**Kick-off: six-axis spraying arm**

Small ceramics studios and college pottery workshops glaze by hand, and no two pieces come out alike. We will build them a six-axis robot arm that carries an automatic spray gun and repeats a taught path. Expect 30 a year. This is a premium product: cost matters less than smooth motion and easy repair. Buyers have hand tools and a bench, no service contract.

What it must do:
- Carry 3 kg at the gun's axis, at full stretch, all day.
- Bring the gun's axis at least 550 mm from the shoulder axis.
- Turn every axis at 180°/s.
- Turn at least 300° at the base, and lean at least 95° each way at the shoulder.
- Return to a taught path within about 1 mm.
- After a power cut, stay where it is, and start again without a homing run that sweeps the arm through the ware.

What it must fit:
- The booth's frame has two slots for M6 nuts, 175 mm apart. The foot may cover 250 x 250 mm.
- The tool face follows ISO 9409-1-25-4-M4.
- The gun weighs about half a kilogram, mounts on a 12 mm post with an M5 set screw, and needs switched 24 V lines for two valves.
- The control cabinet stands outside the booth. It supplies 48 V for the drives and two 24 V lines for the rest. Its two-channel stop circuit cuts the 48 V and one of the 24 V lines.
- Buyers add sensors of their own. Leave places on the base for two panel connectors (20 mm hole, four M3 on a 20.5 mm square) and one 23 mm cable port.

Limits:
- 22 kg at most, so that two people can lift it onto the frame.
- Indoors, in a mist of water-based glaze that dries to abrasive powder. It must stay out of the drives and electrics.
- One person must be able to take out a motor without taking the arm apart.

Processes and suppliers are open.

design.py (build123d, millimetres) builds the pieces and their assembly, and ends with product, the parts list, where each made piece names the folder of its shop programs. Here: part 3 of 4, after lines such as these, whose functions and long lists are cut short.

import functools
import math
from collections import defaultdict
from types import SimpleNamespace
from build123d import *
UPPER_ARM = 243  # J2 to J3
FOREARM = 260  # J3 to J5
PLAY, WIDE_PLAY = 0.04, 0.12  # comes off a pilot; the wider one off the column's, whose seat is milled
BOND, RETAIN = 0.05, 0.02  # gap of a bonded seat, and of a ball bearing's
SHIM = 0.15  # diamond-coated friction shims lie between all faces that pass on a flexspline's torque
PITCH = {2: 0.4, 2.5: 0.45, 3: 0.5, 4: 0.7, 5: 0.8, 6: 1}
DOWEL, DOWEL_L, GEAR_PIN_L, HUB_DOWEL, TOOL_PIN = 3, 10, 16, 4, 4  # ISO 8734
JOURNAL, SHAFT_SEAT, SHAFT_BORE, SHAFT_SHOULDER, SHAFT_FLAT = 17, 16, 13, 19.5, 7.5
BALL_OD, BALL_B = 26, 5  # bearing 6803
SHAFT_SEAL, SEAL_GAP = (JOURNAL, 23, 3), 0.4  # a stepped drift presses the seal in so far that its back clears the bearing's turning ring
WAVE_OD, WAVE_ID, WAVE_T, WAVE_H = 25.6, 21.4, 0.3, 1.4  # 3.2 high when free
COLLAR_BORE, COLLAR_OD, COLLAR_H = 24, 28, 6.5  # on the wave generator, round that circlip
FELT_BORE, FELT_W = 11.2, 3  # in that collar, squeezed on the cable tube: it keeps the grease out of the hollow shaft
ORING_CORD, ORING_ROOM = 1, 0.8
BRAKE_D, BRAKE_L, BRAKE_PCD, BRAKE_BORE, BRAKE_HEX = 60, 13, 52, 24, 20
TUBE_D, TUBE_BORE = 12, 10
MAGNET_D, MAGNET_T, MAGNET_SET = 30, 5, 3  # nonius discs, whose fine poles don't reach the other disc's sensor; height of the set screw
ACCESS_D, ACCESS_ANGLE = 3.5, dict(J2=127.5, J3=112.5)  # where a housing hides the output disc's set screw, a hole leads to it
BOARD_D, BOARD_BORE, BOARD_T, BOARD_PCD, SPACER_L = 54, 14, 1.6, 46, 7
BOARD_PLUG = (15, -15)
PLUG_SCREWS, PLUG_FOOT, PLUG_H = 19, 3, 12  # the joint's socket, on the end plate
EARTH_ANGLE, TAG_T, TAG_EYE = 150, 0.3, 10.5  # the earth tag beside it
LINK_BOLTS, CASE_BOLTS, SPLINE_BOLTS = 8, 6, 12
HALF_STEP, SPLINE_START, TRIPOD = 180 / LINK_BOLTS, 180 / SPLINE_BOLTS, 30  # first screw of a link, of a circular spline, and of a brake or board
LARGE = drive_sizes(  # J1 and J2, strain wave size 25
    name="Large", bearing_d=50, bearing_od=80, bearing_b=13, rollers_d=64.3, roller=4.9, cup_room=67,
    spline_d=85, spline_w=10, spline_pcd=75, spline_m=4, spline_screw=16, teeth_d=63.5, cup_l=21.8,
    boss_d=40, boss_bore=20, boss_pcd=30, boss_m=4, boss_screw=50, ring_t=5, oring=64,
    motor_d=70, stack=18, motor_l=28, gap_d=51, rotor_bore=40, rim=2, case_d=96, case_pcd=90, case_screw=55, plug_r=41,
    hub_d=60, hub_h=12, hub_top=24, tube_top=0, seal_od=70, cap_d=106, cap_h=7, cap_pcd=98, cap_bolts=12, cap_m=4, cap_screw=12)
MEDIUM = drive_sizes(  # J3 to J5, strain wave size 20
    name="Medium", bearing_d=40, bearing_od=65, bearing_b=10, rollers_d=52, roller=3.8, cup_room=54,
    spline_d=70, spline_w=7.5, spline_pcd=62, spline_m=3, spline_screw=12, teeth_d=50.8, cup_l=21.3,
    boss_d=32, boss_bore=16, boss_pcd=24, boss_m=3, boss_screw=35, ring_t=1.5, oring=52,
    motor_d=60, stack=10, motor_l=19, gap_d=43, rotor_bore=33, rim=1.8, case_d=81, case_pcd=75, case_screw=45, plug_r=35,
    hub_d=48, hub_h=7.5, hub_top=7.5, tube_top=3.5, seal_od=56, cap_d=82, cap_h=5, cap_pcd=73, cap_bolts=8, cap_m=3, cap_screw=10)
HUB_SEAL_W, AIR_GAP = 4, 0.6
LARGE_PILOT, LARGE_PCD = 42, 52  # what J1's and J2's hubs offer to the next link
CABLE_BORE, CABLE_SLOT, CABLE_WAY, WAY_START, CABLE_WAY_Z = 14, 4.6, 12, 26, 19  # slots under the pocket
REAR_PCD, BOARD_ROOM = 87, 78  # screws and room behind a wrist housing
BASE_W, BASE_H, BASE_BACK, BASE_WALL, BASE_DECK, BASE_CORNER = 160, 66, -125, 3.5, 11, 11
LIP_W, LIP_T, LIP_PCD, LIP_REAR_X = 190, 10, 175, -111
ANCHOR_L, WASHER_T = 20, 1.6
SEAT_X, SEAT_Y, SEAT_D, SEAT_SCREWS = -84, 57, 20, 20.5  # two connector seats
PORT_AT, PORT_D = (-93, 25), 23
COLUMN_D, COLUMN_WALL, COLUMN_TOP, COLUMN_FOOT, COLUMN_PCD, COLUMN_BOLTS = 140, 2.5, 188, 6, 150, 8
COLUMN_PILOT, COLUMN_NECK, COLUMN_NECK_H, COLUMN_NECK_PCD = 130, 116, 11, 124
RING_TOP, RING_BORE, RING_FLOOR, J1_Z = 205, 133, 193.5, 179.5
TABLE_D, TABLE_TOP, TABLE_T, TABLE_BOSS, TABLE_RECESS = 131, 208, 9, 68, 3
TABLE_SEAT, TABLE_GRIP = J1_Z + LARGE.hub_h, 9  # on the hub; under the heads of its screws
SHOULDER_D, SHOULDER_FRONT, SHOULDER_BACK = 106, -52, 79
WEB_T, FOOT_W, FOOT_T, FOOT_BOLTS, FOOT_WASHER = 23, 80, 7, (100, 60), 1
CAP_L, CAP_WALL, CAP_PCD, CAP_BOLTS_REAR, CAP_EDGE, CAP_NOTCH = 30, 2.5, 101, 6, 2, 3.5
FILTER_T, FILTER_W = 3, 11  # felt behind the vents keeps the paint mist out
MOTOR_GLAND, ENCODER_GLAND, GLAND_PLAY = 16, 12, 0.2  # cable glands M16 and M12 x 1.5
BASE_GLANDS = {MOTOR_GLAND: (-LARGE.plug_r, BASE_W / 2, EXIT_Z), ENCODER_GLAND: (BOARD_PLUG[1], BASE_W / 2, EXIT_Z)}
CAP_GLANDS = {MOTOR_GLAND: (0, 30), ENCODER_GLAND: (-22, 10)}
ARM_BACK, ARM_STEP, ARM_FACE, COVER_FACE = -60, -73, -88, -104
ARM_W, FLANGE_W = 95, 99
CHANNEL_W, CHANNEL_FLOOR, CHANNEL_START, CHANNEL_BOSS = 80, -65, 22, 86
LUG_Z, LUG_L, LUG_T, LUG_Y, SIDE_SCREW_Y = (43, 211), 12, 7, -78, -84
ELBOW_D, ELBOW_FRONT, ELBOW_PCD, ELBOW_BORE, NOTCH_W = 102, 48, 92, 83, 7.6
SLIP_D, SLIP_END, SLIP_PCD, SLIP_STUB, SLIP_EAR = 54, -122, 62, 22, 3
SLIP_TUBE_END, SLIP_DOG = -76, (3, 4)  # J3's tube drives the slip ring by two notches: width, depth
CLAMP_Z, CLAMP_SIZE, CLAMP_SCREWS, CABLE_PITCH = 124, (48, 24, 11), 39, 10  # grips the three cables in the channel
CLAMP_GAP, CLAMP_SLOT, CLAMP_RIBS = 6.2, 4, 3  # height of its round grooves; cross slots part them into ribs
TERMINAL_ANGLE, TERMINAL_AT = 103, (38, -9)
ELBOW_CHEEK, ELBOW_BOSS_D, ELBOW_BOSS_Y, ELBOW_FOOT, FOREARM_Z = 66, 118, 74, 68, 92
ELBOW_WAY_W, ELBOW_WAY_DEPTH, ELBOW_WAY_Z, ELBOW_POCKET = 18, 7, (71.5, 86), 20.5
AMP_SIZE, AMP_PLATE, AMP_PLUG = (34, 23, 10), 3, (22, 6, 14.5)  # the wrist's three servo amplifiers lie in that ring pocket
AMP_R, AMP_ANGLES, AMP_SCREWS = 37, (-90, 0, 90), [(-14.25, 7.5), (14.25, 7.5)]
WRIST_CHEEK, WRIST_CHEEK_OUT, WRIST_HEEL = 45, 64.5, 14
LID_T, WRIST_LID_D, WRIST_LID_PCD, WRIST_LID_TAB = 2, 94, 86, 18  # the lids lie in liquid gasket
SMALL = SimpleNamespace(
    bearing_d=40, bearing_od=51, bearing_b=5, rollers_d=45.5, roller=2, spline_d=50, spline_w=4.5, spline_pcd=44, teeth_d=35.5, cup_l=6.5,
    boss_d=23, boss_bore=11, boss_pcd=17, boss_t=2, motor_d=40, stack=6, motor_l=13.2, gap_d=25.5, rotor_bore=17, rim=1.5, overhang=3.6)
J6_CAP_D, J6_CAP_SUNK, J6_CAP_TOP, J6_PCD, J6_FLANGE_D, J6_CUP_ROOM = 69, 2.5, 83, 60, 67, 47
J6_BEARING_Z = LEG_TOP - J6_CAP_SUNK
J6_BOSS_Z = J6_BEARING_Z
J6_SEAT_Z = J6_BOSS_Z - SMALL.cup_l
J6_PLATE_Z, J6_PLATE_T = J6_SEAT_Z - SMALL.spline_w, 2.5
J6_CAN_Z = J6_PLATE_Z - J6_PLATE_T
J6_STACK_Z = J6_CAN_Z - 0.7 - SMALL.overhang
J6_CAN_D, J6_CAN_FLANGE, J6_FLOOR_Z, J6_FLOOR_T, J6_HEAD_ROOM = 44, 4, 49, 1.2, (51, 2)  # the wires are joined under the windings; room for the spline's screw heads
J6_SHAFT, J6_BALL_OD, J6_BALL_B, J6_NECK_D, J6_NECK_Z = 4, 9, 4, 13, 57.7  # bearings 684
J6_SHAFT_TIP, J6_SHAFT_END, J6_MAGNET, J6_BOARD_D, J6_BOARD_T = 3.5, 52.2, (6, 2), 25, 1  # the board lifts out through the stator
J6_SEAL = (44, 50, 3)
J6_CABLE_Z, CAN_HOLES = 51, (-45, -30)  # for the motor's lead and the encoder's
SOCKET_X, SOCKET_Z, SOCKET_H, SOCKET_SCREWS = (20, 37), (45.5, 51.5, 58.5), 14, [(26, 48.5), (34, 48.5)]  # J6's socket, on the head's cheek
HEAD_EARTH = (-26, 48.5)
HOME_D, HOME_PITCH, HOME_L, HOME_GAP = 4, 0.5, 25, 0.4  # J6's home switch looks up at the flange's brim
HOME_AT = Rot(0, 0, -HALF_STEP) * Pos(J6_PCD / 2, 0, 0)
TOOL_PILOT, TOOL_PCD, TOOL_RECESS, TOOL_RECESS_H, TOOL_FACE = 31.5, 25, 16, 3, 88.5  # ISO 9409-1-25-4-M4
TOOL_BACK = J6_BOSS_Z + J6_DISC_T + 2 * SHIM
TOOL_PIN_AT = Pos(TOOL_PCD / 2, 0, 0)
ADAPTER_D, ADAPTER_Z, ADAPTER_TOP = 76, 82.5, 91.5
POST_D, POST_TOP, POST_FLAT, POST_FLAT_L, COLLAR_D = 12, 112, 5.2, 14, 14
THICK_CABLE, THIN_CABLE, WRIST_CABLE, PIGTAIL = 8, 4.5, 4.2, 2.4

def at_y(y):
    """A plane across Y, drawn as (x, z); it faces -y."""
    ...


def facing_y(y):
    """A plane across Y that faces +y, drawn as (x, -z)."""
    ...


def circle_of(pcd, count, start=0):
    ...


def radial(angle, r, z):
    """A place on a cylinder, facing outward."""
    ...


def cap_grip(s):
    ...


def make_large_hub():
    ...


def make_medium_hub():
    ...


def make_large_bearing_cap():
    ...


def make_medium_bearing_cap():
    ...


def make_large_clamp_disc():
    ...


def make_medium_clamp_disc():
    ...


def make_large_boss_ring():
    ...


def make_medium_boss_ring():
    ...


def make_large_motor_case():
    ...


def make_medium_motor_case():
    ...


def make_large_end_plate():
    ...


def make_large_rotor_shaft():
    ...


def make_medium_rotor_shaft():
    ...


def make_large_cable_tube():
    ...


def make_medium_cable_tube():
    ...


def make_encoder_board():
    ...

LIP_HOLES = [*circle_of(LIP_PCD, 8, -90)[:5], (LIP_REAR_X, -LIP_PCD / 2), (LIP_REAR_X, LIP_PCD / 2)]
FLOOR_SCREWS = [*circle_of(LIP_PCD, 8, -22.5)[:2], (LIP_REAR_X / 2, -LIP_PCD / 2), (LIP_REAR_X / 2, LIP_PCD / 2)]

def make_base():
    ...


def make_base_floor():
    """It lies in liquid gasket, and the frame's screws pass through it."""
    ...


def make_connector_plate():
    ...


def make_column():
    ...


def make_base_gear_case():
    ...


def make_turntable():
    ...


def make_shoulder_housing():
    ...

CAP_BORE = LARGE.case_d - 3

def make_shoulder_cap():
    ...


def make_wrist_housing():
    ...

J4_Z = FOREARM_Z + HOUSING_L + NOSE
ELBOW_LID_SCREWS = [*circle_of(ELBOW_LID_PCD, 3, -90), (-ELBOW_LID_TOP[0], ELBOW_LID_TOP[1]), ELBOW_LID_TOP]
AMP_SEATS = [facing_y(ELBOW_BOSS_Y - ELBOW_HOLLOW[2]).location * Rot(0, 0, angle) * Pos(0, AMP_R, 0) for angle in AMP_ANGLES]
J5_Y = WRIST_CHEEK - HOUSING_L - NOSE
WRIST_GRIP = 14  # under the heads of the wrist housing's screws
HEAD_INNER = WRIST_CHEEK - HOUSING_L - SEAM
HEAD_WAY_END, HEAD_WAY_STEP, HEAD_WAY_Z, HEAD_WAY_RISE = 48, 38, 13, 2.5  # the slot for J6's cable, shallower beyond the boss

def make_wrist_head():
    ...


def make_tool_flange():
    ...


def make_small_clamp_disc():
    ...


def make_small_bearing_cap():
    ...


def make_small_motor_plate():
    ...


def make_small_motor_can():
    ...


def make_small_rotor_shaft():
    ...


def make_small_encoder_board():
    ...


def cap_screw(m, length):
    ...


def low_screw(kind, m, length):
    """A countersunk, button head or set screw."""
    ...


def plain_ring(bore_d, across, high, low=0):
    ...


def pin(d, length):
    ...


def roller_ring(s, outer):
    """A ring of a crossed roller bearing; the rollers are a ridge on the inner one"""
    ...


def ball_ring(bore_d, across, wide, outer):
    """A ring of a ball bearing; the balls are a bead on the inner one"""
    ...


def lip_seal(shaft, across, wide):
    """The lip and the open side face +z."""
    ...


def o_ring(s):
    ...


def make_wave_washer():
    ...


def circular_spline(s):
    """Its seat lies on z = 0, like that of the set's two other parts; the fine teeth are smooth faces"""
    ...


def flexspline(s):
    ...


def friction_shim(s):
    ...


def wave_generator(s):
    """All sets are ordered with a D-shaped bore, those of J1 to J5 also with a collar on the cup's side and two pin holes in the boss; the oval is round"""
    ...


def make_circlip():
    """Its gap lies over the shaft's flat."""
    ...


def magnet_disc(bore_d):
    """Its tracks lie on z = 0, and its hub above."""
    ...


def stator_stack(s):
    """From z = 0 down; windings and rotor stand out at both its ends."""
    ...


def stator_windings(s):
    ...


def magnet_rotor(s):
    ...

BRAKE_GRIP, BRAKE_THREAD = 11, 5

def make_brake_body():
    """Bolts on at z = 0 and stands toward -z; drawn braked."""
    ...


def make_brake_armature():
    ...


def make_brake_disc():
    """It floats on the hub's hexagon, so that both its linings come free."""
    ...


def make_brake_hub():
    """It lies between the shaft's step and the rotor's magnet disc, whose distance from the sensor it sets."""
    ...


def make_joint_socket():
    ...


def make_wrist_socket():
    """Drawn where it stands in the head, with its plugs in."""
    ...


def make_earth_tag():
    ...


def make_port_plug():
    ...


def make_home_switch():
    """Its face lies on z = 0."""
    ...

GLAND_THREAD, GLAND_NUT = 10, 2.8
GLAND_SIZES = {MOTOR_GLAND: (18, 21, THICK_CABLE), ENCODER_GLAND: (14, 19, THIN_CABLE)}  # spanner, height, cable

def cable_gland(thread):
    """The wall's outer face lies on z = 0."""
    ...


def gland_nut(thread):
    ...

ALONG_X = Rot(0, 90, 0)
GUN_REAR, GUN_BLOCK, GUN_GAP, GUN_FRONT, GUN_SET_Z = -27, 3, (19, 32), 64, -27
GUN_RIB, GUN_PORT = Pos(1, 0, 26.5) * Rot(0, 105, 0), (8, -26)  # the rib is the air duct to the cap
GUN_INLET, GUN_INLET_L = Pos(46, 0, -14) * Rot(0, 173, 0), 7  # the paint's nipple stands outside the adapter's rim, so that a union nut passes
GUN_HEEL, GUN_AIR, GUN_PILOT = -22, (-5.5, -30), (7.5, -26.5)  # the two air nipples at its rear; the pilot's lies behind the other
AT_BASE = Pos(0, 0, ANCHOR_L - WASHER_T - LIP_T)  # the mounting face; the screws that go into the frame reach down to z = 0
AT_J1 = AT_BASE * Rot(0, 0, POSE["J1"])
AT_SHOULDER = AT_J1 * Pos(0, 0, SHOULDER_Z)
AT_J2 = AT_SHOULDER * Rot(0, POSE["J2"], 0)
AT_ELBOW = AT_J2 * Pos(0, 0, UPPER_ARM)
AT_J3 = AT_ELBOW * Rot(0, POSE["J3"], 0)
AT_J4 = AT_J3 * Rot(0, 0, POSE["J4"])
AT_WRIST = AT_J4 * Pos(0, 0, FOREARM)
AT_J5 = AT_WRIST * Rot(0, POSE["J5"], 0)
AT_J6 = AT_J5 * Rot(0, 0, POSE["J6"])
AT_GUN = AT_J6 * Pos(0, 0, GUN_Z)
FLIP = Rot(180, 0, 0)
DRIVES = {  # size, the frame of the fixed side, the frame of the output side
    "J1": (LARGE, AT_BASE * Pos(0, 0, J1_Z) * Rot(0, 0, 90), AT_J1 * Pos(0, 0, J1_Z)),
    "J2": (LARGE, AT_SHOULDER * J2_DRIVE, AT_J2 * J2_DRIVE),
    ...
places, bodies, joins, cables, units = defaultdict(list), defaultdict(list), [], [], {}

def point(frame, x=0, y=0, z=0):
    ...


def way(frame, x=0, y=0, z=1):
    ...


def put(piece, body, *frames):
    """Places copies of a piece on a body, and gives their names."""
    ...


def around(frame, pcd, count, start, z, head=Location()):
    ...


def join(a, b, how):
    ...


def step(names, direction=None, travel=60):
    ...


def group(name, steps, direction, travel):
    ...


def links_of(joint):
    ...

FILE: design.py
def gear_end(joint, housing):
    """Bearing, hub and flexspline; gives the steps. A large hub goes into its housing; a medium one is set on the link that it moves, and its housing goes over it."""
    (s, fixed, out), (own, moved, _) = DRIVES[joint], links_of(joint)
    n, front, rear = s.name, way(fixed), way(fixed, z=-1)
    bearing = put(f"{n} roller outer ring", own, fixed * Pos(0, 0, -s.bearing_b)) + put(f"{n} roller inner ring", moved, out * Pos(0, 0, -s.bearing_b))
    cap, seal = put(f"{n} bearing cap", own, fixed), put(f"{n} hub seal", own, fixed * Pos(0, 0, s.cap_h) * FLIP)
    screws = put(f"Screw M{s.cap_m}x{s.cap_screw}", own, *around(fixed, s.cap_pcd, s.cap_bolts, 0, cap_grip(s)))
    hub_, tube = put(f"{n} hub", moved, out), put("Elbow cable tube" if joint == "J3" else f"{n} cable tube", moved, out)
    disc, cup, boss = put(f"{n} clamp disc", moved, out), put(f"{n} flexspline", moved, out * Pos(0, 0, s.z_seat)), put(f"{n} boss ring", moved, out)
    shims = [put(f"{n} friction shim", moved, out * Pos(0, 0, z)) for z in (-s.bearing_b, s.z_boss)]
    pins = put("Gear pin", moved, *around(out, s.boss_pcd, 2, 0, s.z_pin))
    join(seal, cap, "press")
    join(tube, hub_, "glue")
    join(pins, hub_, "press")
    units[joint] = dict(cup=cup, tube=tube, hub=hub_)
    in_housing = [step(housing), step(bearing, front, 40), step(cap, front, 40), step(screws, front, 40), step(seal, front, 40)]
    on_hub = [step(hub_), step(pins, rear, 20), step(tube, rear, 50)]
    if s is LARGE:
        on_hub.append(step(dowels(moved, out, LARGE_PCD, HALF_STEP, s.hub_h, hub_, "Hub dowel"), front, 20))
        steps, heads = [*in_housing, *group(f"{joint} hub", on_hub, front, 160)], (s.hub_top,)
    else:
        on_hub += [step(dowels(moved, out, s.boss_pcd, 0, s.hub_h, hub_), front, 20), step(put("Medium friction shim", moved, out * Pos(0, 0, s.hub_h)), front, 20)]
        steps, heads = [*group(f"{joint} hub", on_hub, rear, 40), *group(f"{joint} housing", in_housing, rear, 150)], (s.z_boss - s.boss_t - s.ring_t, FLIP)
    boss_screws = put(f"Screw M{s.boss_m}x{s.boss_screw}", moved, *around(out, s.boss_pcd, LINK_BOLTS, HALF_STEP, *heads))
    return [*steps, *[step(part, rear, 150) for part in (shims[0], disc, shims[1], cup, boss)], step(boss_screws, front if s is LARGE else rear, 150)]


def earth_tag(body, frame):
    """A tag with a screw of its own, on a bare spot; gives the steps."""
    return [step(put("Earth tag", body, frame), way(frame), 8), step(put("Button screw M3x6", body, frame * Pos(0, 0, TAG_T)), way(frame), 12)]


def motor_end(joint):
    """Circular spline, motor, brake and encoders, from the rear; gives the steps.
    Motor, brake and board come out as one, once the output's magnet disc and the six case screws are off."""
    (s, fixed, out), (own, moved, rotor) = DRIVES[joint], links_of(joint)
    n, front, rear = s.name, way(fixed), way(fixed, z=-1)

    def at(z):
        return fixed * Pos(0, 0, z)

    spline = put(f"{n} circular spline", own, at(s.z_seat))
    spline_screws = put(f"Screw M{s.spline_m}x{s.spline_screw}", own, *around(fixed, s.spline_pcd, SPLINE_BOLTS, SPLINE_START, s.z_case, FLIP))
    oring = put(f"{n} O ring", own, at(s.z_case - ORING_ROOM / 2))
    case, seal = put(f"{n} motor case", own, fixed), put("Shaft seal", own, at(s.z_ball + SEAL_GAP))
    first, second = [put("Ball bearing outer ring", own, at(z)) + put("Ball bearing inner ring", rotor, at(z)) for z in (s.z_wall, s.z_rear - BALL_B)]
    stator = put(f"{n} stator", own, at(s.z_stack)) + put(f"{n} windings", own, at(s.z_stack))
    shaft, magnets = put(f"{n} rotor shaft", rotor, fixed), put(f"{n} rotor", rotor, at(s.z_stack))
    plate, spring = put(f"{n} end plate", own, fixed), put("Wave washer", own, at(s.z_rear - BALL_B - WAVE_H))
    generator, circlip = put(f"{n} wave generator", rotor, at(s.z_seat)), put("Circlip", rotor, at(s.z_seat))
    felt = put("Felt ring", rotor, at(s.z_seat + COLLAR_H - FELT_W))
    case_screws = put(f"Screw M3x{s.case_screw}", own, *around(fixed, s.case_pcd, CASE_BOLTS, 0, s.z_brake, FLIP))
    brake = [name for part, body in (("body", own), ("armature", own), ("disc", rotor), ("hub", rotor)) for name in put(f"Brake {part}", body, at(s.z_brake))]
    brake_screws = put("Screw M3x16", own, *around(fixed, BRAKE_PCD, 3, TRIPOD, s.z_brake - BRAKE_GRIP, FLIP))
    socket = put("Joint socket", own, at(s.z_brake) * Pos(0, s.plug_r, 0))
    socket_screws = put("Screw M2.5x8", own, *[at(s.z_brake - PLUG_FOOT) * Pos(side * PLUG_SCREWS / 2, s.plug_r, 0) * FLIP for side in (-1, 1)])
    tag_at = at(s.z_brake) * Rot(0, 0, EARTH_ANGLE) * Pos(s.earth_r, 0, 0) * Rot(0, 0, -90) * FLIP
    rotor_at, output_at = at(s.z_end), at(s.z_magnet) * Rot(0, 0, ACCESS_ANGLE.get(joint, 0)) * FLIP
    rotor_magnet, output_magnet = put("Rotor magnet", rotor, rotor_at), put("Output magnet", moved, output_at)
    rotor_set, output_set = [put("Set screw M3x4", body, frame * radial(0, r + 4, MAGNET_SET)) for body, frame, r in ((rotor, rotor_at, SHAFT_FLAT), (moved, output_at, TUBE_D / 2))]
    board_at = at(s.z_board) * FLIP
    board, spacers = put("Encoder board", own, board_at), put("Board spacer", own, *around(board_at, BOARD_PCD, 3, TRIPOD, -SPACER_L))
    board_screws = put("Screw M2.5x12", own, *around(board_at, BOARD_PCD, 3, TRIPOD, BOARD_T))
    for a, b, how in ((seal, case, "press"), (first[:1], case, "glue"), (stator[:1], case, "glue"), (magnets, shaft, "glue"), (first[1:] + second[1:] + generator, shaft, "press"),
                      (circlip, shaft, "snap"), (felt, generator, "glue")):
        join(a, b, how)
    units[joint].update(generator=generator, motor=[stator[0], magnets[0]])

    for x in (-1.8, 0, 1.8):  # the three phases
        coil = (s.gap_d + 2.6) / 2 + 1.5 + (s is LARGE) * 1.5
        lead(1.8 if s is LARGE else 1.6, "copper", [(own, fixed, (x, coil + 1, s.z_plate + 1), (0, 0.7, -1)), (own, fixed, (x, s.plug_r - 1, s.z_brake), (0, 0.7, -1))])
    for z, colour in ((-8.5, "red plastic"), (-10.5, "black plastic")):  # the brake's coil
        lead(1.2, colour, run(own, fixed, [(15, 26, s.z_brake + z), (15, s.plug_r, s.z_brake + z), (6.5, s.plug_r, s.z_brake + z)], 4))
    eye = (fixed.inverse() * tag_at * Pos(TAG_EYE, 0, TAG_T)).position
    lead(1.2, "green plastic", run(own, fixed, [tuple(eye), (eye.X, eye.Y, s.z_brake - 8), (-6.5, s.plug_r, s.z_brake - 8)], 4))  # earth
    if s is MEDIUM:  # the board's six cores fork off the joint's cable
        x, y, top = BOARD_PLUG[0], -BOARD_PLUG[1], s.z_board - BOARD_T
        lead(1.7, "grey plastic", run(own, fixed, [(x, y, top), (x, y, top - 6.5), (-5, s.plug_r - 2, top - 6.5), (-5, s.plug_r - 2, s.z_brake - PLUG_H)], 5.5))

    on_shaft = [step(shaft), step(magnets, rear), step(first, front), step(second, rear)]
    motor = [step(case), step(seal, rear), step(stator, rear), *group(f"{joint} rotor", on_shaft, rear, 90), *group(f"{joint} end plate", [step(plate), step(spring, front, 20)], rear, 40),
             step(generator, front, 30), step(circlip, front, 20), step(felt, front, 20), step(brake, rear, 40), step(brake_screws, rear), step(socket, rear), step(socket_screws, rear),
             *earth_tag(own, tag_at), step(rotor_magnet, rear), step(rotor_set, way(rotor_at, 1, 0, 0), 20), step(spacers, rear), step(board, rear), step(board_screws, rear)]
    return [step(spline, rear, 150), step(spline_screws, rear, 150), step(oring, rear, 150), *group(f"{joint} motor", motor, rear, 150), step(case_screws, rear, 150),
            step(output_magnet, rear), step(output_set, way(output_at, 1, 0, 0), 50)]


def dowels(body, frame, pcd, start, z, into, piece="Dowel"):
    names = put(piece, body, *around(frame, pcd, 2, start, z - DOWEL_L / 2))
    join(names, into, "press")
    return names


def pushed_in(piece, body, frame, into):
    names = put(piece, body, frame)
    join(names, into, "press")
    return step(names, way(frame), 12)


def lead(d, finish, points):
    """A cable through points (body, frame, place, direction)."""
    cables.append({"d": d, "finish": finish, "through": [[body, point(frame, *at), way(frame, *toward)] for body, frame, at, toward in points]})


def run(body, frame, corners, radius):
    """Points along straight runs with bends of one radius."""
    c = [Vector(*p) for p in corners]
    legs = [(b - a).normalized() for a, b in zip(c, c[1:])]
    points = [(c[0], legs[0])]
    for corner, a, b in zip(c[1:], legs, legs[1:]):
        half = math.radians(a.get_angle(b)) / 2
        middle = corner + (b - a).normalized() * radius * (1 / math.cos(half) - 1)
        points += [(corner - a * radius * math.tan(half), a), (middle, a + b), (corner + b * radius * math.tan(half), b)]
    points.append((c[-1], legs[-1]))
    return [(body, frame, tuple(p), tuple(d)) for k, (p, d) in enumerate(points) if k == 0 or (p - points[k - 1][0]).length > 0.3]


def free(body, frame, places_, first, last):
    """Points of a cable that hangs freely."""
    c = [Vector(*p) for p in places_]
    ways = [first, *[tuple((b - here).normalized() + (here - a).normalized()) for a, here, b in zip(c, c[1:], c[2:])], last]
    return [(body, frame, tuple(p), d) for p, d in zip(c, ways)]


def build_head():
    """J6 inside the wrist head."""
    up, down, inward = way(AT_J5), way(AT_J5, z=-1), way(AT_J5, 0, 1, 0)

    def at(z):
        return AT_J5 * Pos(0, 0, z)

    head = put("Wrist head", "head", AT_J5)
    bearing = put("Small roller outer ring", "head", at(J6_BEARING_Z - SMALL.bearing_b)) + put("Small roller inner ring", "tool", at(J6_BEARING_Z - SMALL.bearing_b))
    cap, cap_screws = put("Small bearing cap", "head", AT_J5), put("Countersunk screw M3x12", "head", *around(AT_J5, J6_PCD, 4, 0, J6_CAP_TOP))
    seal = put("Small hub seal", "head", at(J6_CAP_TOP) * FLIP)
    flange, disc, cup = put("Tool flange", "tool", AT_J6), put("Small clamp disc", "tool", AT_J6), put("Small flexspline", "tool", AT_J6 * Pos(0, 0, J6_SEAT_Z))
    shims = [put("Small friction shim", "tool", AT_J6 * Pos(0, 0, z)) for z in (TOOL_BACK - SHIM, J6_BOSS_Z)]
    cup_screws = put("Button screw M2.5x6", "tool", *around(AT_J6, SMALL.boss_pcd, LINK_BOLTS, HALF_STEP, J6_BOSS_Z - SMALL.boss_t, FLIP))
    plate, spline = put("Small motor plate", "head", AT_J5), put("Small circular spline", "head", at(J6_SEAT_Z))
    spline_screws = put("Button screw M3x6", "head", *around(AT_J5, SMALL.spline_pcd, 6, 0, J6_CAN_Z, FLIP))
    first, second = [put("Small bearing outer ring", "head", at(z)) + put("Small bearing inner ring", "J6 rotor", at(z)) for z in (J6_PLATE_Z - 0.5 - J6_BALL_B, J6_NECK_Z)]
    shaft, magnets = put("Small rotor shaft", "J6 rotor", AT_J5), put("Small rotor", "J6 rotor", at(J6_STACK_Z))
    magnet, generator = put("Shaft magnet", "J6 rotor", at(J6_SHAFT_END)), put("Small wave generator", "J6 rotor", at(J6_SEAT_Z))
    can, board = put("Small motor can", "head", AT_J5), put("Small encoder board", "head", at(J6_FLOOR_Z) * Rot(0, 0, CAN_HOLES[1] + 90))
    stator = put("Small stator", "head", at(J6_STACK_Z)) + put("Small windings", "head", at(J6_STACK_Z))
    can_screws = put("Screw M3x12", "head", *around(AT_J5, J6_PCD, 4, 45, J6_CAN_Z - J6_CAN_FLANGE, FLIP))
    cheek = AT_J5 * facing_y(HEAD_INNER).location
    socket, socket_screws = put("Wrist socket", "head", AT_J5), put("Screw M2.5x8", "head", *[cheek * Pos(x, -z, PLUG_FOOT) for x, z in SOCKET_SCREWS])
    for a, b, how in ((seal, cap, "press"), (first[:1] + second[:1], plate, "glue"), (generator, shaft, "press"), (first[1:] + second[1:] + magnets + magnet, shaft, "glue"), (stator[:1] + board, can, "glue")):
        join(a, b, how)
    units["J6"] = dict(cup=cup, generator=generator, motor=[stator[0], magnets[0]])
    motor = [step(plate), step(first, up, 20), step(second, down, 20), *group("J6 rotor", [step(shaft), step(magnets, down, 20), step(magnet, down, 20)], down, 30), step(generator, up, 20)]
    in_can = [step(can), step(board, up, 30), step(stator, up, 30), *[pushed_in("Cable boot", "head", AT_J5 * radial(angle, J6_CAN_D / 2, J6_CABLE_Z), can) for angle in CAN_HOLES]]
    return [step(head), *earth_tag("head", AT_J5 * HEAD_TAG), *[step(part, up, 20) for part in (bearing, cap, cap_screws, seal, flange)],
            *[step(part, down, 30) for part in (shims[0], disc, shims[1], cup, cup_screws, spline)], *group("J6 motor", motor, down, 40), step(spline_screws, down, 30),
            *group("J6 can", in_can, down, 40), step(can_screws, down, 30), step(put("Home switch", "head", at(J6_CAP_TOP) * HOME_AT), down, 35),
            step(socket, way(AT_J5, 1, 0, 0), 25), step(socket_screws, inward, 15)]


HEAD_TAG = facing_y(HEAD_INNER).location * Pos(HEAD_EARTH[0], -HEAD_EARTH[1], 0) * Rot(0, 0, -45)


def drive(joint, housing):
    return [*gear_end(joint, housing), *motor_end(joint)]

def build_arm():
    """From the head back to the upper arm."""
    steps = build_head()
    housing, out = put("Wrist housing", "wrist", DRIVES["J5"][1]), way(AT_J4, 0, 1, 0)
    cheek = AT_WRIST * facing_y(WRIST_CHEEK).location
    steps += [*drive("J5", housing), step(dowels("wrist", cheek, REAR_PCD, 0, 0, housing), out, 20), step(put("Wrist bracket", "wrist", AT_J4), out, 40),
              step(put("Screw M3x20", "wrist", *around(cheek, REAR_PCD, LINK_BOLTS, HALF_STEP, WRIST_GRIP)), out, 30)]

    housing, back = put("Forearm housing", "forearm", DRIVES["J4"][1]), way(AT_J3, z=-1)
    steps += [*drive("J4", housing), step(dowels("forearm", AT_J3, REAR_PCD, 0, FOREARM_Z, housing), back, 20), step(put("Elbow bracket", "forearm", AT_J3), back, 40),
              step(put("Screw M3x30", "forearm", *around(AT_J3, REAR_PCD, LINK_BOLTS, HALF_STEP, ELBOW_FOOT, FLIP)), back, 40)]

    housing, near, far = put("Elbow housing", "upper arm", DRIVES["J3"][1]), way(AT_J2, 0, -1, 0), way(AT_J2, 0, 1, 0)
    steps += [*drive("J3", housing), pushed_in("Access plug", "upper arm", DRIVES["J3"][1] * radial(ACCESS_ANGLE["J3"], ELBOW_D / 2, MEDIUM.z_access), housing)]
    face, floor = AT_ELBOW * at_y(0).location, AT_ELBOW * at_y(CHANNEL_FLOOR).location
    arm, bush = put("Upper arm", "upper arm", AT_J2), put("Cable bush", "upper arm", floor * Pos(0, -MEDIUM.plug_r, 0))
    join(bush, arm, "snap")
    slip = put("Slip ring stator", "upper arm", floor) + put("Slip ring rotor", "forearm", AT_J3 * at_y(CHANNEL_FLOOR).location)
    steps += [step(dowels("upper arm", AT_ELBOW * facing_y(ARM_BACK).location, ELBOW_PCD, HALF_STEP, 0, housing), near, 20), step(arm, near, 40), step(bush, near, 40),
              step(put("Screw M4x20", "upper arm", *around(face, ELBOW_PCD, LINK_BOLTS, 0, -ARM_STEP)[:5]), near, 40),
              step(put("Screw M4x12", "upper arm", *around(floor, ELBOW_PCD, LINK_BOLTS, 0, 0)[5:]), near, 40),
              step(slip, near, 40), step(put("Screw M3x8", "upper arm", *around(floor, SLIP_PCD, 3, 90, SLIP_EAR)), near, 70)]
    steps += [step(put("Servo amplifier", "forearm", *[AT_J3 * seat for seat in AMP_SEATS]), far, 25),
              step(put("Screw M2.5x8", "forearm", *[AT_J3 * seat * Pos(x, y, AMP_PLATE) for seat in AMP_SEATS for x, y in AMP_SCREWS]), far, 25)]

    elbow_lid, wrist_lid = AT_J3 * at_y(ELBOW_BOSS_Y + LID_T).location, AT_WRIST * facing_y(WRIST_CHEEK_OUT).location  # they go on once the cores are drawn in and plugged
    steps += [step(put("Elbow lid", "forearm", elbow_lid), far, 20), step(put("Button screw M3x6", "forearm", *[elbow_lid * Pos(x, z, 0) * FLIP for x, z in ELBOW_LID_SCREWS]), far, 20),
              step(put("Wrist lid", "wrist", wrist_lid), out, 20), step(put("Button screw M3x6", "wrist", *around(wrist_lid, WRIST_LID_PCD, 4, 45, LID_T)), out, 20)]
    clamp = AT_J2 * at_y(CHANNEL_FLOOR).location * Pos(0, CLAMP_Z, 0)
    return [*steps, step(put("Cable clamp", "upper arm", clamp), near, 40), step(put("Screw M3x16", "upper arm", *around(clamp, CLAMP_SCREWS, 2, 0, CLAMP_SIZE[2])), near, 40)]


def glands(body, frames, wall):
    """frames: on the wall's outer face, by thread."""
    steps = []
    for thread, frame in frames.items():
        gland, nut = ("Motor gland", "Motor gland nut") if thread == MOTOR_GLAND else ("Cable gland", "Gland nut")
        steps += [step(put(gland, body, frame), way(frame), 20), step(put(nut, body, frame * Pos(0, 0, -wall)), way(frame, z=-1), 12)]
    return steps


def build_robot():
    above, near, far = [0, 0, 1], way(AT_J2, 0, -1, 0), way(AT_J2, 0, 1, 0)
    base, seats = put("Base", "base", AT_BASE), [AT_BASE * Pos(SEAT_X, side * SEAT_Y, BASE_H) for side in (-1, 1)]
    steps = [step(base), *glands("base", {thread: AT_BASE * Pos(*at) * Rot(-90, 0, 0) for thread, at in BASE_GLANDS.items()}, BASE_WALL),
             step(put("Base floor", "base", AT_BASE), [0, 0, -1], 20),
             step(put("Countersunk screw M3x8", "base", *[AT_BASE * Pos(x, y, 0) * FLIP for x, y in FLOOR_SCREWS]), [0, 0, -1], 20),
             step(put("Connector plate", "base", *seats), above, 20),
             step(put("Button screw M3x6", "base", *[at for seat in seats for at in around(seat, SEAT_SCREWS * math.sqrt(2), 4, 45, LID_T)]), above, 20),
             pushed_in("Port plug", "base", AT_BASE * Pos(*PORT_AT, BASE_H), base)]
    held = [AT_BASE * Pos(*LIP_HOLES[k], LIP_T) for k in (0, 4, 5, 6)]
    steps += [step(put("Washer M6", "base", *held), above, 80), step(put("Screw M6x20", "base", *[at * Pos(0, 0, WASHER_T) for at in held]), above, 80),
              step(put("Column", "base", AT_BASE), above, 30), step(put("Screw M4x12", "base", *around(AT_BASE, COLUMN_PCD, COLUMN_BOLTS, 0, BASE_H + COLUMN_FOOT)), above, 130),
              *group("J1", drive("J1", put("Base gear case", "base", DRIVES["J1"][1])), above, 160),
              step(put("Screw M4x12", "base", *around(AT_BASE, COLUMN_NECK_PCD, COLUMN_BOLTS, 0, RING_FLOOR)), above, 30)]
    table = put("Turntable", "shoulder", AT_J1)
    steps += [step(table, above, 30), step(put("Screw M4x16", "shoulder", *around(AT_J1, LARGE_PCD, LINK_BOLTS, 0, TABLE_SEAT + TABLE_GRIP)), above, 30),
              step(dowels("shoulder", AT_J1, FOOT_BOLTS[0], 0, TABLE_TOP, table), above, 20)]
    cap_at = AT_SHOULDER * facing_y(SHOULDER_BACK).location
    housing, cap, felt = put("Shoulder housing", "shoulder", AT_SHOULDER), put("Shoulder cap", "shoulder", cap_at), put("Vent filter", "shoulder", cap_at * Pos(0, 0, CAP_L - CAP_WALL - FILTER_W))
    join(felt, cap, "glue")
    in_cap = [step(cap), *glands("shoulder", {thread: cap_at * Pos(*at, CAP_L) for thread, at in CAP_GLANDS.items()}, CAP_WALL), step(felt, near, 40)]
    shoulder = [*drive("J2", housing), pushed_in("Cable boot", "shoulder", DRIVES["J2"][1] * radial(ACCESS_ANGLE["J2"], SHOULDER_D / 2, LARGE.z_access), housing),
                *group("shoulder cap", in_cap, far, 30), step(put("Screw M3x35", "shoulder", *around(cap_at, CAP_PCD, CAP_BOLTS_REAR, 0, CAP_L - CAP_NOTCH)), far, 50)]
    steps += [*group("J2", shoulder, above, 30),
              *[{"put": put(piece, "shoulder", *[AT_J1 * Pos(side * FOOT_BOLTS[0] / 2, y * FOOT_BOLTS[1] / 2, TABLE_TOP + FOOT_T + z) for y in (-1, 1)]),
                 "path": [[0, 0, 17], [40 * v for v in way(AT_J1, side, 0, 0)]]} for side in (-1, 1) for piece, z in (("Washer M5", 0), ("Screw M5x16", FOOT_WASHER))],
              *group("arm", build_arm(), near, 30), step(put("Screw M4x30", "upper arm", *around(AT_J2 * at_y(ARM_FACE).location, LARGE_PCD, LINK_BOLTS, 0, 0)), near, 40),
              step(put("Arm cover", "upper arm", AT_J2), near, 40)]
    for side in (-1, 1):
        steps.append(step(put("Countersunk screw M3x12", "upper arm", *[AT_J2 * Pos(side * ARM_W / 2, SIDE_SCREW_Y, z) * Rot(0, side * 90, 0) for z in LUG_Z]), way(AT_J2, side, 0, 0), 20))
    steps.append(step(put("Terminal plug", "upper arm", AT_TERMINAL), near, 30))

    tool, back = way(AT_J6), Rot(0, -90, 0)
    gun = [*put("Gun body", "tool", AT_GUN), *put("Gun needle knob", "tool", AT_GUN * Pos(GUN_REAR, 0, 0) * back), *put("Gun pattern knob", "tool", AT_GUN * GUN_RIB * FLIP),
           *put("Gun air cap", "tool", AT_GUN * Pos(GUN_FRONT, 0, 0) * ALONG_X), *put("Gun packing nut", "tool", AT_GUN * Pos(GUN_GAP[0], 0, 0) * ALONG_X),
           *put("Gun nipple", "tool", AT_GUN * GUN_INLET * Pos(0, 0, GUN_INLET_L), AT_GUN * Pos(GUN_HEEL, *GUN_AIR) * back), *put("Gun pilot nipple", "tool", AT_GUN * Pos(GUN_HEEL, *GUN_PILOT) * back)]
    adapter, tool_pin = put("Gun adapter", "tool", AT_J6), put("Tool pin", "tool", AT_J6 * TOOL_PIN_AT * Pos(0, 0, ADAPTER_TOP - DOWEL_L))
    join(tool_pin, adapter, "press")
    steps += [*group("adapter", [step(adapter), step(tool_pin, way(AT_J6, z=-1), 20)], tool, 20),
              step(put("Countersunk screw M4x10", "tool", *around(AT_J6, TOOL_PCD, 4, 45, ADAPTER_TOP)), tool, 40), step(gun, tool, 30),
              step(put("Set screw M5x6", "tool", AT_GUN * facing_y(POST_FLAT + 6).location * Pos(0, -GUN_SET_Z, 0)), way(AT_GUN, 0, 1, 0), 20)]
    connector = put("Connector hood", "base", AT_CONNECTOR) + put("Connector insert", "base", AT_CONNECTOR) + put("Connector gland", "base", AT_CONNECTOR * Pos(38, -68, 21.5) * Rot(90, 0, 0))
    plugs = put("Lead plug", "head", *[plug_at(ends) for ends in GUN_LEADS]) + put("Lead plug", "shoulder", AT_SHOULDER * plug_at(BRAKE_LEAD))
    return [*steps, step(connector, above, 20), step(plugs[:2], [0, 0, -1], 20), step(plugs[2:], far, 40), {"put": put("Cable tie", "head", AT_TIE), "in_place": "tied"}]


def plug_at(ends):
    return Plane(ends[-1], z_dir=Vector(*ends[-2]) - Vector(*ends[-1])).location


AT_TERMINAL = AT_ELBOW * at_y(COVER_FACE - 1).location * Rot(0, 0, 90 - TERMINAL_ANGLE) * Pos(*TERMINAL_AT, 0)
AT_CONNECTOR = Pos(218, 75, 0) * Rot(0, 0, 10)
AT_TIE = Plane((134, -123, 430), x_dir=(0, 1, 0), z_dir=(-1, 0, -1.1)).location
TIED = [[point(AT_TIE, side * (THIN_CABLE + 0.2) / 2, 0, z) for z in (-8, 0, 8)] for side in (1, -1)]
GUN_LEADS = [[(143, -56, 647), (163, -53, 639), (179, -62, 621), (189, -77, 592), (190, -99, 539), (173, -113, 487), (153, -119, 452), *TIED[0], (116, -122, 411), (108, -123, 401)],
             [(141, -63, 642), (153, -64, 628), (161, -76, 603), (161, -92, 568), (157, -112, 514), (148, -124, 458), *TIED[1], (113, -131, 410), (96, -138, 397)]]
BRAKE_LEAD = [(46, 67, -46), (56, 65, -49), (63, 57, -52), (61, 49, -54), (56, 46, -54), (53, 46, -54)]


def wire_robot():
    floor, bend, rubber = Location(), 3.02 * WRIST_CABLE, "black rubber"
    plug_z, beside = MEDIUM.z_brake - PLUG_H, (WRIST_CABLE + 0.1) / 2
    level, cross, reach = ELBOW_BOSS_Y - 2.7, sum(ELBOW_WAY_Z) / 2, MEDIUM.plug_r - 2.2
    inner, half = AMP_R - AMP_PLUG[1] / 2, AMP_PLUG[0] / 2

    for side in (-1, 1):  # from the slip ring's rotor to the middle amplifier, and on to the two others
        lead(WRIST_CABLE, rubber, run("forearm", AT_J3, [(side * beside, SLIP_TUBE_END - 15, 1.5), (side * beside, level, 1.5), (side * beside, level, -inner)], bend))
        lead(WRIST_CABLE, rubber, run("forearm", AT_J3, [(side * half, level, -AMP_R), (side * AMP_R, level, -AMP_R), (side * AMP_R, level, -half)], 20))

    def from_side(side):
        return [(side * AMP_R, level, half), (side * AMP_R, level, 26), (side * 2 * beside, level, 43), (side * 2 * beside, level, cross)]

    def into_tube(side):
        return [(side * beside, -1.8, ELBOW_WAY_Z[0] + 2.2), (side * beside, -1.8, J4_Z + MEDIUM.z_tube + 12)]

    lead(WRIST_CABLE, rubber, run("forearm", AT_J3, [*from_side(1), (2 * beside, reach, cross - 2), (2 * beside, reach, J4_Z + plug_z)], bend))  # J4
    tube_out, upper = J4_Z - 12, J4_Z + CABLE_WAY_Z - 2.2
    lower, outer = upper - 2 * beside, WRIST_CHEEK_OUT - 2.6
    middle = [(3 * beside, level, -inner), (3 * beside, level, 16), (0, level, 36), (0, level, cross), (0, 30, cross - 2.5)]
    lead(WRIST_CABLE, rubber, run("forearm", AT_J3, [*middle, *into_tube(1)], bend)  # J5
         + run("wrist", AT_J4, [(0, -2.8, tube_out), (0, -2.8, upper), (0, outer - 2 * beside, upper), (0, outer - 2 * beside, FOREARM - reach), (0, J5_Y - plug_z, FOREARM - reach)], bend))
    slot_y, socket_y, socket_z = J5_Y - HEAD_WAY_Z + 2.6, HEAD_INNER + SOCKET_H - 4, sum(SOCKET_Z[1:]) / 2
    lead(WRIST_CABLE, rubber, run("forearm", AT_J3, [*from_side(-1), (-2 * beside, 30, cross - 2.5), *into_tube(-1)], bend)  # J6
         + run("wrist", AT_J4, [(0, 1.5, tube_out), (0, 1.5, lower), (0, outer, lower), (0, outer, FOREARM + 2.5), (0, J5_Y - MEDIUM.z_tube - 14, FOREARM + 2.5)], bend)
         + run("head", AT_J5, [(0, J5_Y + 12, -2.8), (0, slot_y, -2.8), (0, slot_y, WAY_START), (0, slot_y + 1.6, HEAD_WAY_END + 2.4), (0, socket_y, HEAD_WAY_END + 3), (SOCKET_X[0], socket_y, socket_z)], bend))

    face = HEAD_INNER + SOCKET_H  # from J6's socket to its motor, its board, its home switch and the head's earth tag
    for angle, x in zip(CAN_HOLES, (22.5, 28)):
        root, turn = [tuple(Vector(r, 0, J6_CABLE_Z).rotate(Axis.Z, angle)) for r in (SMALL.motor_d / 2 - 1, x / math.cos(math.radians(angle)))]
        lead(PIGTAIL, rubber, run("head", AT_J5, [root, turn, (x + 1.5, face, SOCKET_Z[1] + 1.3)], 3 * PIGTAIL))
    motor_hole, board_hole = [AT_J5 * Rot(0, 0, angle) for angle in CAN_HOLES]
    for y in (-0.8, 0, 0.8):  # the three phases
        lead(0.8, "copper", run("head", motor_hole, [(SMALL.motor_d / 2 - 1, y, J6_CABLE_Z - 0.6), (15.5, y, J6_CABLE_Z - 1.3), (14, y, J6_STACK_Z - SMALL.stack - SMALL.overhang)], 2.4))
    lead(0.6, "white plastic", free("head", board_hole, [(SMALL.motor_d / 2 - 1, 0, J6_CABLE_Z), (J6_BOARD_D / 2 - 2.5, 0, J6_FLOOR_Z + J6_BOARD_T + 0.3)], (-1, 0, 0), (-1, 0, -0.1)))
    x, y, _ = HOME_AT.position
    lead(1.6, "grey plastic", run("head", AT_J5, [(x, y, J6_CAP_TOP - HOME_L), (x, y, SOCKET_Z[1] + 1.3), (SOCKET_X[1] - 3, face, SOCKET_Z[1] + 1.3)], 4.8))
    x, y, z = (HEAD_TAG * Pos(TAG_EYE, 0, TAG_T)).position
    lead(1.2, "green plastic", run("head", AT_J5, [(x, y, z), (x + 2, y + 2, z), (SOCKET_X[0], y + 2, socket_z + 2)], 4))

    for hang, x, y in zip(GUN_LEADS, (52, 51), (-31.5, -37)):  # the gun's valve leads
        turned = (x + 3, y, socket_z - 14)
        start = run("head", AT_J5, [(SOCKET_X[1], y, socket_z), (x, y, socket_z), turned], 3.1 * THIN_CABLE)
        rest = free("head", floor, [point(AT_J5, *turned), *hang], None, tuple(Vector(*hang[-1]) - Vector(*hang[-2])))
        lead(THIN_CABLE, rubber, start + rest[1:])

    for k, colour in enumerate(("blue", "green", "red", "white", "yellow", "black")):  # slip ring to terminal plug
        y = 12.7 - 5.08 * k
        root = Vector(SLIP_D / 2, 0, 13).rotate(Axis.Z, -8 - 9 * k) - Vector(*TERMINAL_AT)
        toward = tuple(Vector(-5.5, y, 9) - root)
        lead(1.6, colour + " plastic", [("upper arm", AT_TERMINAL, tuple(root), toward), ("upper arm", AT_TERMINAL, (-5.5, y, 9), toward)])

    def to_connector(y):
        return point(AT_CONNECTOR, -16, y, 21.5)

    toward, rest_z = way(AT_CONNECTOR, 1, 0, 0), THICK_CABLE / 2
    across, gripped = (0, -CABLE_PITCH, CABLE_PITCH), CHANNEL_FLOOR - CLAMP_GAP / 2
    starts = [[(0, y, UPPER_ARM - MEDIUM.plug_r) for y in (ELBOW_FRONT + plug_z, -108)], *[[(side * 22, -80, UPPER_ARM - z) for z in (16, 48)] for side in (-1, 1)]]
    inside = [run("upper arm", AT_J2, [*start, (x, gripped, CLAMP_Z + 22), (x, gripped, CLAMP_Z - 19), (x, -95, 66), (x, -95, 56)], 3.1 * THICK_CABLE) for start, x in zip(starts, across)]
    hanging = [[(-60, -122, 243), (-48, -122, 178), (-32, -122, 96), (-6, -124, 40), (45, -172, rest_z), (120, -205, rest_z), (182, -165, rest_z), (180, -85, rest_z), (153, -15, 6), (168, 30, 16)],
               [(-70, -112, 243), (-73, -112, 193), (-83, -112, 111), (-81, -114, 59), (-45, -135, 12), (30, -190, rest_z), (120, -220, rest_z), (196, -173, rest_z), (193, -85, rest_z), (168, -20, 6), (180, 19, 16)],
               [(-47, -125, 248), (-38, -125, 179), (-29, -131, 110), (-2, -129, 58), (50, -115, 24), (105, -80, 12), (158, -60, 18), (170, -20, 24), (138, 4, 22), (108, 36, 12), (126, 70, 10), (166, 56, 17)]]
    for within, x, hang, y in zip(inside, across, hanging, (-28, -40, -16)):
        mouth = [("upper arm", AT_J2, (x, -96, 42), (0, -0.15, -1))]
        lead(THICK_CABLE, rubber, within + mouth + free("base", floor, [point(AT_J2, x, -96, 42), *hang, to_connector(y)], None, toward)[1:])

    socket_z, board_z = LARGE.z_brake - PLUG_H, LARGE.z_board - BOARD_T
    roots = {MOTOR_GLAND: (0, LARGE.plug_r, socket_z), ENCODER_GLAND: (BOARD_PLUG[0], -BOARD_PLUG[1], board_z)}  # a motor cable and an encoder cable each for J1 and J2
    cap_in, cap_out = SHOULDER_BACK + CAP_L - GLAND_THREAD - 2, SHOULDER_BACK + CAP_L + 24
    behind = {MOTOR_GLAND: ([(62, 162, 226), (-10, 158, 206), (-84, 124, 186), (-108, 116, 128), (-88, 122, 50), (-30, 146, rest_z), (80, 138, rest_z), (150, 108, 10)], 20),
              ENCODER_GLAND: ([(50, 172, 252), (-10, 150, 232), (-78, 110, 196), (-98, 104, 128), (-80, 112, 50), (-28, 134, 3), (80, 128, 3), (150, 99, 8)], 10)}
    beyond = {MOTOR_GLAND: ([(-28, 150, 30), (14, 184, rest_z + 4), (85, 172, rest_z), (148, 134, 10)], 46), ENCODER_GLAND: ([(-6, 140, 30), (30, 164, 10), (85, 161, 3), (149, 125, 8)], 37)}
    for thread, (_, _, d) in GLAND_SIZES.items():
        (x, y, z), (gland_x, gland_down), (hang, pole) = roots[thread], CAP_GLANDS[thread], behind[thread]
        start = [("shoulder", AT_SHOULDER, at, (0, 1, 0)) for at in ((-x, SHOULDER_FRONT - z, -y), (gland_x, cap_in, -gland_down), (gland_x, cap_out, -gland_down))]
        lead(d, rubber, start + free("base", floor, [point(AT_SHOULDER, gland_x, cap_out, -gland_down), *hang, to_connector(pole)], None, toward)[1:])
        (gland_x, wall, gland_z), (hang, pole) = BASE_GLANDS[thread], beyond[thread]
        start = run("base", AT_BASE, [(-y, x, J1_Z + z), (gland_x, x, gland_z), (gland_x, wall + 24, gland_z)], 3.1 * d)
        lead(d, rubber, start + free("base", floor, [point(AT_BASE, gland_x, wall + 24, gland_z), *hang, to_connector(pole)], None, toward)[1:])

    hole = DRIVES["J2"][1] * Rot(0, 0, ACCESS_ANGLE["J2"])  # J2's brake has a plug of its own, at which 24 V frees the shoulder
    start = [("shoulder", DRIVES["J2"][1], (-5, LARGE.plug_r - 2, socket_z), (0, 0, -1)), ("shoulder", hole, (36, -6, LARGE.z_access + 3), (0.5, 0.8, -0.5)),
             *[("shoulder", hole, (r, 0, LARGE.z_access), (1, 0, 0)) for r in (LARGE.case_d / 2 - 1, SHOULDER_D / 2 + 2)]]
    ends = [point(AT_SHOULDER.inverse() * hole, SHOULDER_D / 2 + 2, 0, LARGE.z_access), *BRAKE_LEAD]
    lead(PIGTAIL, rubber, start + free("shoulder", AT_SHOULDER, ends, None, tuple(Vector(*ends[-1]) - Vector(*ends[-2])))[1:])


def copies(piece, shape):
    return [at * shape for at in places[piece]]


def threads(m, spots, start, end):
    return [{"male": False, "d": m, "pitch": PITCH[m], "from": [x, y, start], "to": [x, y, end]} for x, y in spots]


def set_screw_thread(bore_d):
    return [{"male": False, "d": 3, "pitch": PITCH[3], "from": [bore_d / 2, 0, MAGNET_SET], "to": [MAGNET_D / 2, 0, MAGNET_SET]}]


def gland_thread(thread, male):
    return [{"male": male, "d": thread, "pitch": 1.5, "from": [0, 0, 0], "to": [0, 0, -GLAND_THREAD if male else -GLAND_NUT]}]


def made(folder, material="aluminium 6061-T6", finish="aluminium", **more):
    return {"folder": folder, "material": material, "finish": finish, **more}


def bought(name, material, finish, grams, **more):
    return {"bought": name, "material": material, "finish": finish, "grams": grams, **more}


def drive_pieces(n, gear, gear_grams, rollers, roller_grams, motor, motor_grams):
    s = {"Large": LARGE, "Medium": MEDIUM, "Small": SMALL}[n]
    pieces = {
        f"{n} circular spline": bought(gear, "cast iron", "grey steel", gear_grams[0], **({"threads": threads(3, circle_of(s.spline_pcd, 6), -s.spline_w, 0)} if s is SMALL else {})),
        f"{n} flexspline": bought(gear, "alloy steel", "bright steel", gear_grams[1]),
        f"{n} wave generator": bought(gear, "bearing steel", "bright steel", gear_grams[2]),
        f"{n} friction shim": bought(f"friction shim {s.boss_d} x {s.boss_bore} x {SHIM}, diamond-coated steel foil, friction 0.5", "spring steel", "nickel", round(0.0008 * (s.boss_d**2 - s.boss_bore**2), 1)),
        f"{n} clamp disc": made(f"{n.lower()}_clamp_disc", "alloy steel 42CrMo4", "blackened steel"),  # as sold, 30 HRC
        f"{n} roller outer ring": bought(rollers, "bearing steel", "ground steel", roller_grams[0]),
        f"{n} roller inner ring": bought(rollers, "bearing steel", "ground steel", roller_grams[1]),
        f"{n} stator": bought(motor, "laminated silicon steel", "steel", motor_grams[0]),
        f"{n} windings": bought(motor, "copper, potted", "copper", motor_grams[1]),
        f"{n} rotor": bought(motor, "steel ring with neodymium magnets", "nickel", motor_grams[2]),
    }
    if s is not SMALL:
        folder = n.lower()
        pieces |= {
            f"{n} hub": made(f"{folder}_hub", "aluminium 7075-T6", "dark grey anodised aluminium"),
            f"{n} boss ring": made(f"{folder}_boss_ring", "steel C45", "blackened steel"),
            f"{n} rotor shaft": made(f"{folder}_rotor_shaft", "alloy steel 42CrMo4", "ground steel"),
            f"{n} cable tube": made(f"{folder}_cable_tube", "stainless steel 304", "stainless steel"),
            **{f"{n} {part}": made(f"{folder}_{part.replace(' ', '_')}") for part in ("bearing cap", "motor case", "end plate")},
            f"{n} hub seal": bought(f"rotary shaft seal {s.hub_d} x {s.seal_od} x {HUB_SEAL_W}, slim, nbr", "rubber NBR", "black rubber", 6 if s is LARGE else 4),
            f"{n} O ring": {"bought": f"ORING {s.oring}x{ORING_CORD}"},
        }
    return pieces


if __name__ == "__main__":
    order = build_robot()
    wire_robot()
    assembly = Compound(children=[
        *copies("Base", make_base()),  # Base
        *copies("Base floor", make_base_floor()),  # Base floor
        *copies("Countersunk screw M3x8", low_screw("ISO10642", 3, 8)),  # Countersunk screw M3x8
        *copies("Connector plate", make_connector_plate()),  # Connector plate
        *copies("Port plug", make_port_plug()),  # Port plug
        *copies("Motor gland", cable_gland(MOTOR_GLAND)),  # Motor gland
        *copies("Motor gland nut", gland_nut(MOTOR_GLAND)),  # Motor gland nut
        *copies("Cable gland", cable_gland(ENCODER_GLAND)),  # Cable gland
        *copies("Gland nut", gland_nut(ENCODER_GLAND)),  # Gland nut
        *copies("Washer M6", plain_ring(6.4, 12, WASHER_T)),  # Washer M6
        *copies("Screw M6x20", cap_screw(6, 20)),  # Screw M6x20
        *copies("Column", make_column()),  # Column
        *copies("Screw M4x12", cap_screw(4, 12)),  # Screw M4x12
        *copies("Base gear case", make_base_gear_case()),  # Base gear case
        *copies("Large roller outer ring", roller_ring(LARGE, True)),  # Large roller outer ring
        *copies("Large roller inner ring", roller_ring(LARGE, False)),  # Large roller inner ring
        *copies("Large bearing cap", make_large_bearing_cap()),  # Large bearing cap
        *copies("Large hub seal", lip_seal(LARGE.hub_d - PLAY, LARGE.seal_od, HUB_SEAL_W)),  # Large hub seal
        *copies("Large hub", make_large_hub()),  # Large hub
        *copies("Large cable tube", make_large_cable_tube()),  # Large cable tube
        *copies("Gear pin", pin(DOWEL, GEAR_PIN_L)),  # Gear pin
        *copies("Hub dowel", pin(HUB_DOWEL, DOWEL_L)),  # Hub dowel
        *copies("Large friction shim", friction_shim(LARGE)),  # Large friction shim
        *copies("Large clamp disc", make_large_clamp_disc()),  # Large clamp disc
        *copies("Large flexspline", flexspline(LARGE)),  # Large flexspline
        *copies("Large boss ring", make_large_boss_ring()),  # Large boss ring
        *copies("Screw M4x50", cap_screw(4, 50)),  # Screw M4x50
        *copies("Large circular spline", circular_spline(LARGE)),  # Large circular spline
        *copies("Screw M4x16", cap_screw(4, 16)),  # Screw M4x16
        *copies("Large O ring", o_ring(LARGE)),  # Large O ring
        *copies("Large motor case", make_large_motor_case()),  # Large motor case
        *copies("Shaft seal", lip_seal(*SHAFT_SEAL)),  # Shaft seal
        *copies("Ball bearing outer ring", ball_ring(JOURNAL, BALL_OD, BALL_B, True)),  # Ball bearing outer ring
        *copies("Ball bearing inner ring", ball_ring(JOURNAL, BALL_OD, BALL_B, False)),  # Ball bearing inner ring
        *copies("Large stator", stator_stack(LARGE)),  # Large stator
        *copies("Large windings", stator_windings(LARGE)),  # Large windings
        *copies("Large rotor shaft", make_large_rotor_shaft()),  # Large rotor shaft
        *copies("Large rotor", magnet_rotor(LARGE)),  # Large rotor
        *copies("Large end plate", make_large_end_plate()),  # Large end plate
        *copies("Wave washer", make_wave_washer()),  # Wave washer
        *copies("Large wave generator", wave_generator(LARGE)),  # Large wave generator
        *copies("Circlip", make_circlip()),  # Circlip
        *copies("Set screw M3x4", low_screw("ISO4026", 3, 4)),  # Set screw M3x4
        *copies("Felt ring", plain_ring(FELT_BORE, COLLAR_BORE - BOND, FELT_W)),  # Felt ring
        *copies("Screw M3x55", cap_screw(3, 55)),  # Screw M3x55
        *copies("Brake body", make_brake_body()),  # Brake body
        *copies("Brake armature", make_brake_armature()),  # Brake armature
        *copies("Brake disc", make_brake_disc()),  # Brake disc
        *copies("Brake hub", make_brake_hub()),  # Brake hub
        *copies("Screw M3x16", cap_screw(3, 16)),  # Screw M3x16
        *copies("Joint socket", make_joint_socket()),  # Joint socket
        *copies("Screw M2.5x8", cap_screw(2.5, 8)),  # Screw M2.5x8
        *copies("Earth tag", make_earth_tag()),  # Earth tag
        *copies("Rotor magnet", magnet_disc(SHAFT_SEAT)),  # Rotor magnet
        *copies("Output magnet", magnet_disc(TUBE_D + BOND)),  # Output magnet
        *copies("Encoder board", make_encoder_board()),  # Encoder board
        *copies("Board spacer", plain_ring(2.7, 5, SPACER_L)),  # Board spacer
        *copies("Screw M2.5x12", cap_screw(2.5, 12)),  # Screw M2.5x12
        *copies("Turntable", make_turntable()),  # Turntable
        *copies("Dowel", pin(DOWEL, DOWEL_L)),  # Dowel
        *copies("Shoulder housing", make_shoulder_housing()),  # Shoulder housing
        *copies("Shoulder cap", make_shoulder_cap()),  # Shoulder cap
        *copies("Vent filter", plain_ring(CAP_BORE - 2 * FILTER_T, CAP_BORE - BOND, FILTER_W)),  # Vent filter
        *copies("Screw M3x35", cap_screw(3, 35)),  # Screw M3x35
        *copies("Washer M5", plain_ring(5.3, 10, FOOT_WASHER)),  # Washer M5
        *copies("Screw M5x16", cap_screw(5, 16)),  # Screw M5x16
        *copies("Wrist head", make_wrist_head()),  # Wrist head
        *copies("Small roller outer ring", roller_ring(SMALL, True)),  # Small roller outer ring
        *copies("Small roller inner ring", roller_ring(SMALL, False)),  # Small roller inner ring
        *copies("Small bearing cap", make_small_bearing_cap()),  # Small bearing cap
        *copies("Small hub seal", lip_seal(*J6_SEAL)),  # Small hub seal
        *copies("Tool flange", make_tool_flange()),  # Tool flange
        *copies("Tool pin", pin(TOOL_PIN, DOWEL_L)),  # Tool pin
        *copies("Small friction shim", friction_shim(SMALL)),  # Small friction shim
        *copies("Small clamp disc", make_small_clamp_disc()),  # Small clamp disc
        *copies("Small flexspline", flexspline(SMALL)),  # Small flexspline
        *copies("Button screw M2.5x6", low_screw("ISO7380", 2.5, 6)),  # Button screw M2.5x6
        *copies("Small motor plate", make_small_motor_plate()),  # Small motor plate
        *copies("Small circular spline", circular_spline(SMALL)),  # Small circular spline
        *copies("Small bearing outer ring", ball_ring(J6_SHAFT, J6_BALL_OD, J6_BALL_B, True)),  # Small bearing outer ring
        *copies("Small bearing inner ring", ball_ring(J6_SHAFT, J6_BALL_OD, J6_BALL_B, False)),  # Small bearing inner ring
        *copies("Small rotor shaft", make_small_rotor_shaft()),  # Small rotor shaft
        *copies("Small rotor", magnet_rotor(SMALL)),  # Small rotor
        *copies("Shaft magnet", plain_ring(0, *J6_MAGNET)),  # Shaft magnet
        *copies("Small wave generator", wave_generator(SMALL)),  # Small wave generator
        *copies("Small motor can", make_small_motor_can()),  # Small motor can

        *copies("Small encoder board", make_small_encoder_board()),  # Small encoder board
        *copies("Small stator", stator_stack(SMALL)),  # Small stator
        *copies("Small windings", stator_windings(SMALL)),  # Small windings
        *copies("Cable boot", plain_ring(PIGTAIL + 0.1, ACCESS_D, 4, -2.5)),  # Cable boot
        *copies("Screw M3x12", cap_screw(3, 12)),  # Screw M3x12
        *copies("Home switch", make_home_switch()),  # Home switch
        *copies("Wrist socket", make_wrist_socket()),  # Wrist socket
        *copies("Wrist housing", make_wrist_housing()),  # Wrist housing
        *copies("Medium roller outer ring", roller_ring(MEDIUM, True)),  # Medium roller outer ring
        *copies("Medium roller inner ring", roller_ring(MEDIUM, False)),  # Medium roller inner ring
        *copies("Medium bearing cap", make_medium_bearing_cap()),  # Medium bearing cap
        *copies("Medium hub seal", lip_seal(MEDIUM.hub_d - PLAY, MEDIUM.seal_od, HUB_SEAL_W)),  # Medium hub seal
        *copies("Screw M3x8", cap_screw(3, 8)),  # Screw M3x8
        *copies("Medium hub", make_medium_hub()),  # Medium hub
        *copies("Medium cable tube", make_medium_cable_tube()),  # Medium cable tube
        *copies("Medium friction shim", friction_shim(MEDIUM)),  # Medium friction shim
        *copies("Medium clamp disc", make_medium_clamp_disc()),  # Medium clamp disc
        *copies("Medium flexspline", flexspline(MEDIUM)),  # Medium flexspline
        *copies("Medium boss ring", make_medium_boss_ring()),  # Medium boss ring
        *copies("Medium circular spline", circular_spline(MEDIUM)),  # Medium circular spline
        *copies("Medium O ring", o_ring(MEDIUM)),  # Medium O ring
        *copies("Medium motor case", make_medium_motor_case()),  # Medium motor case
        *copies("Medium stator", stator_stack(MEDIUM)),  # Medium stator
        *copies("Medium windings", stator_windings(MEDIUM)),  # Medium windings
        *copies("Medium rotor shaft", make_medium_rotor_shaft()),  # Medium rotor shaft
        *copies("Medium rotor", magnet_rotor(MEDIUM)),  # Medium rotor
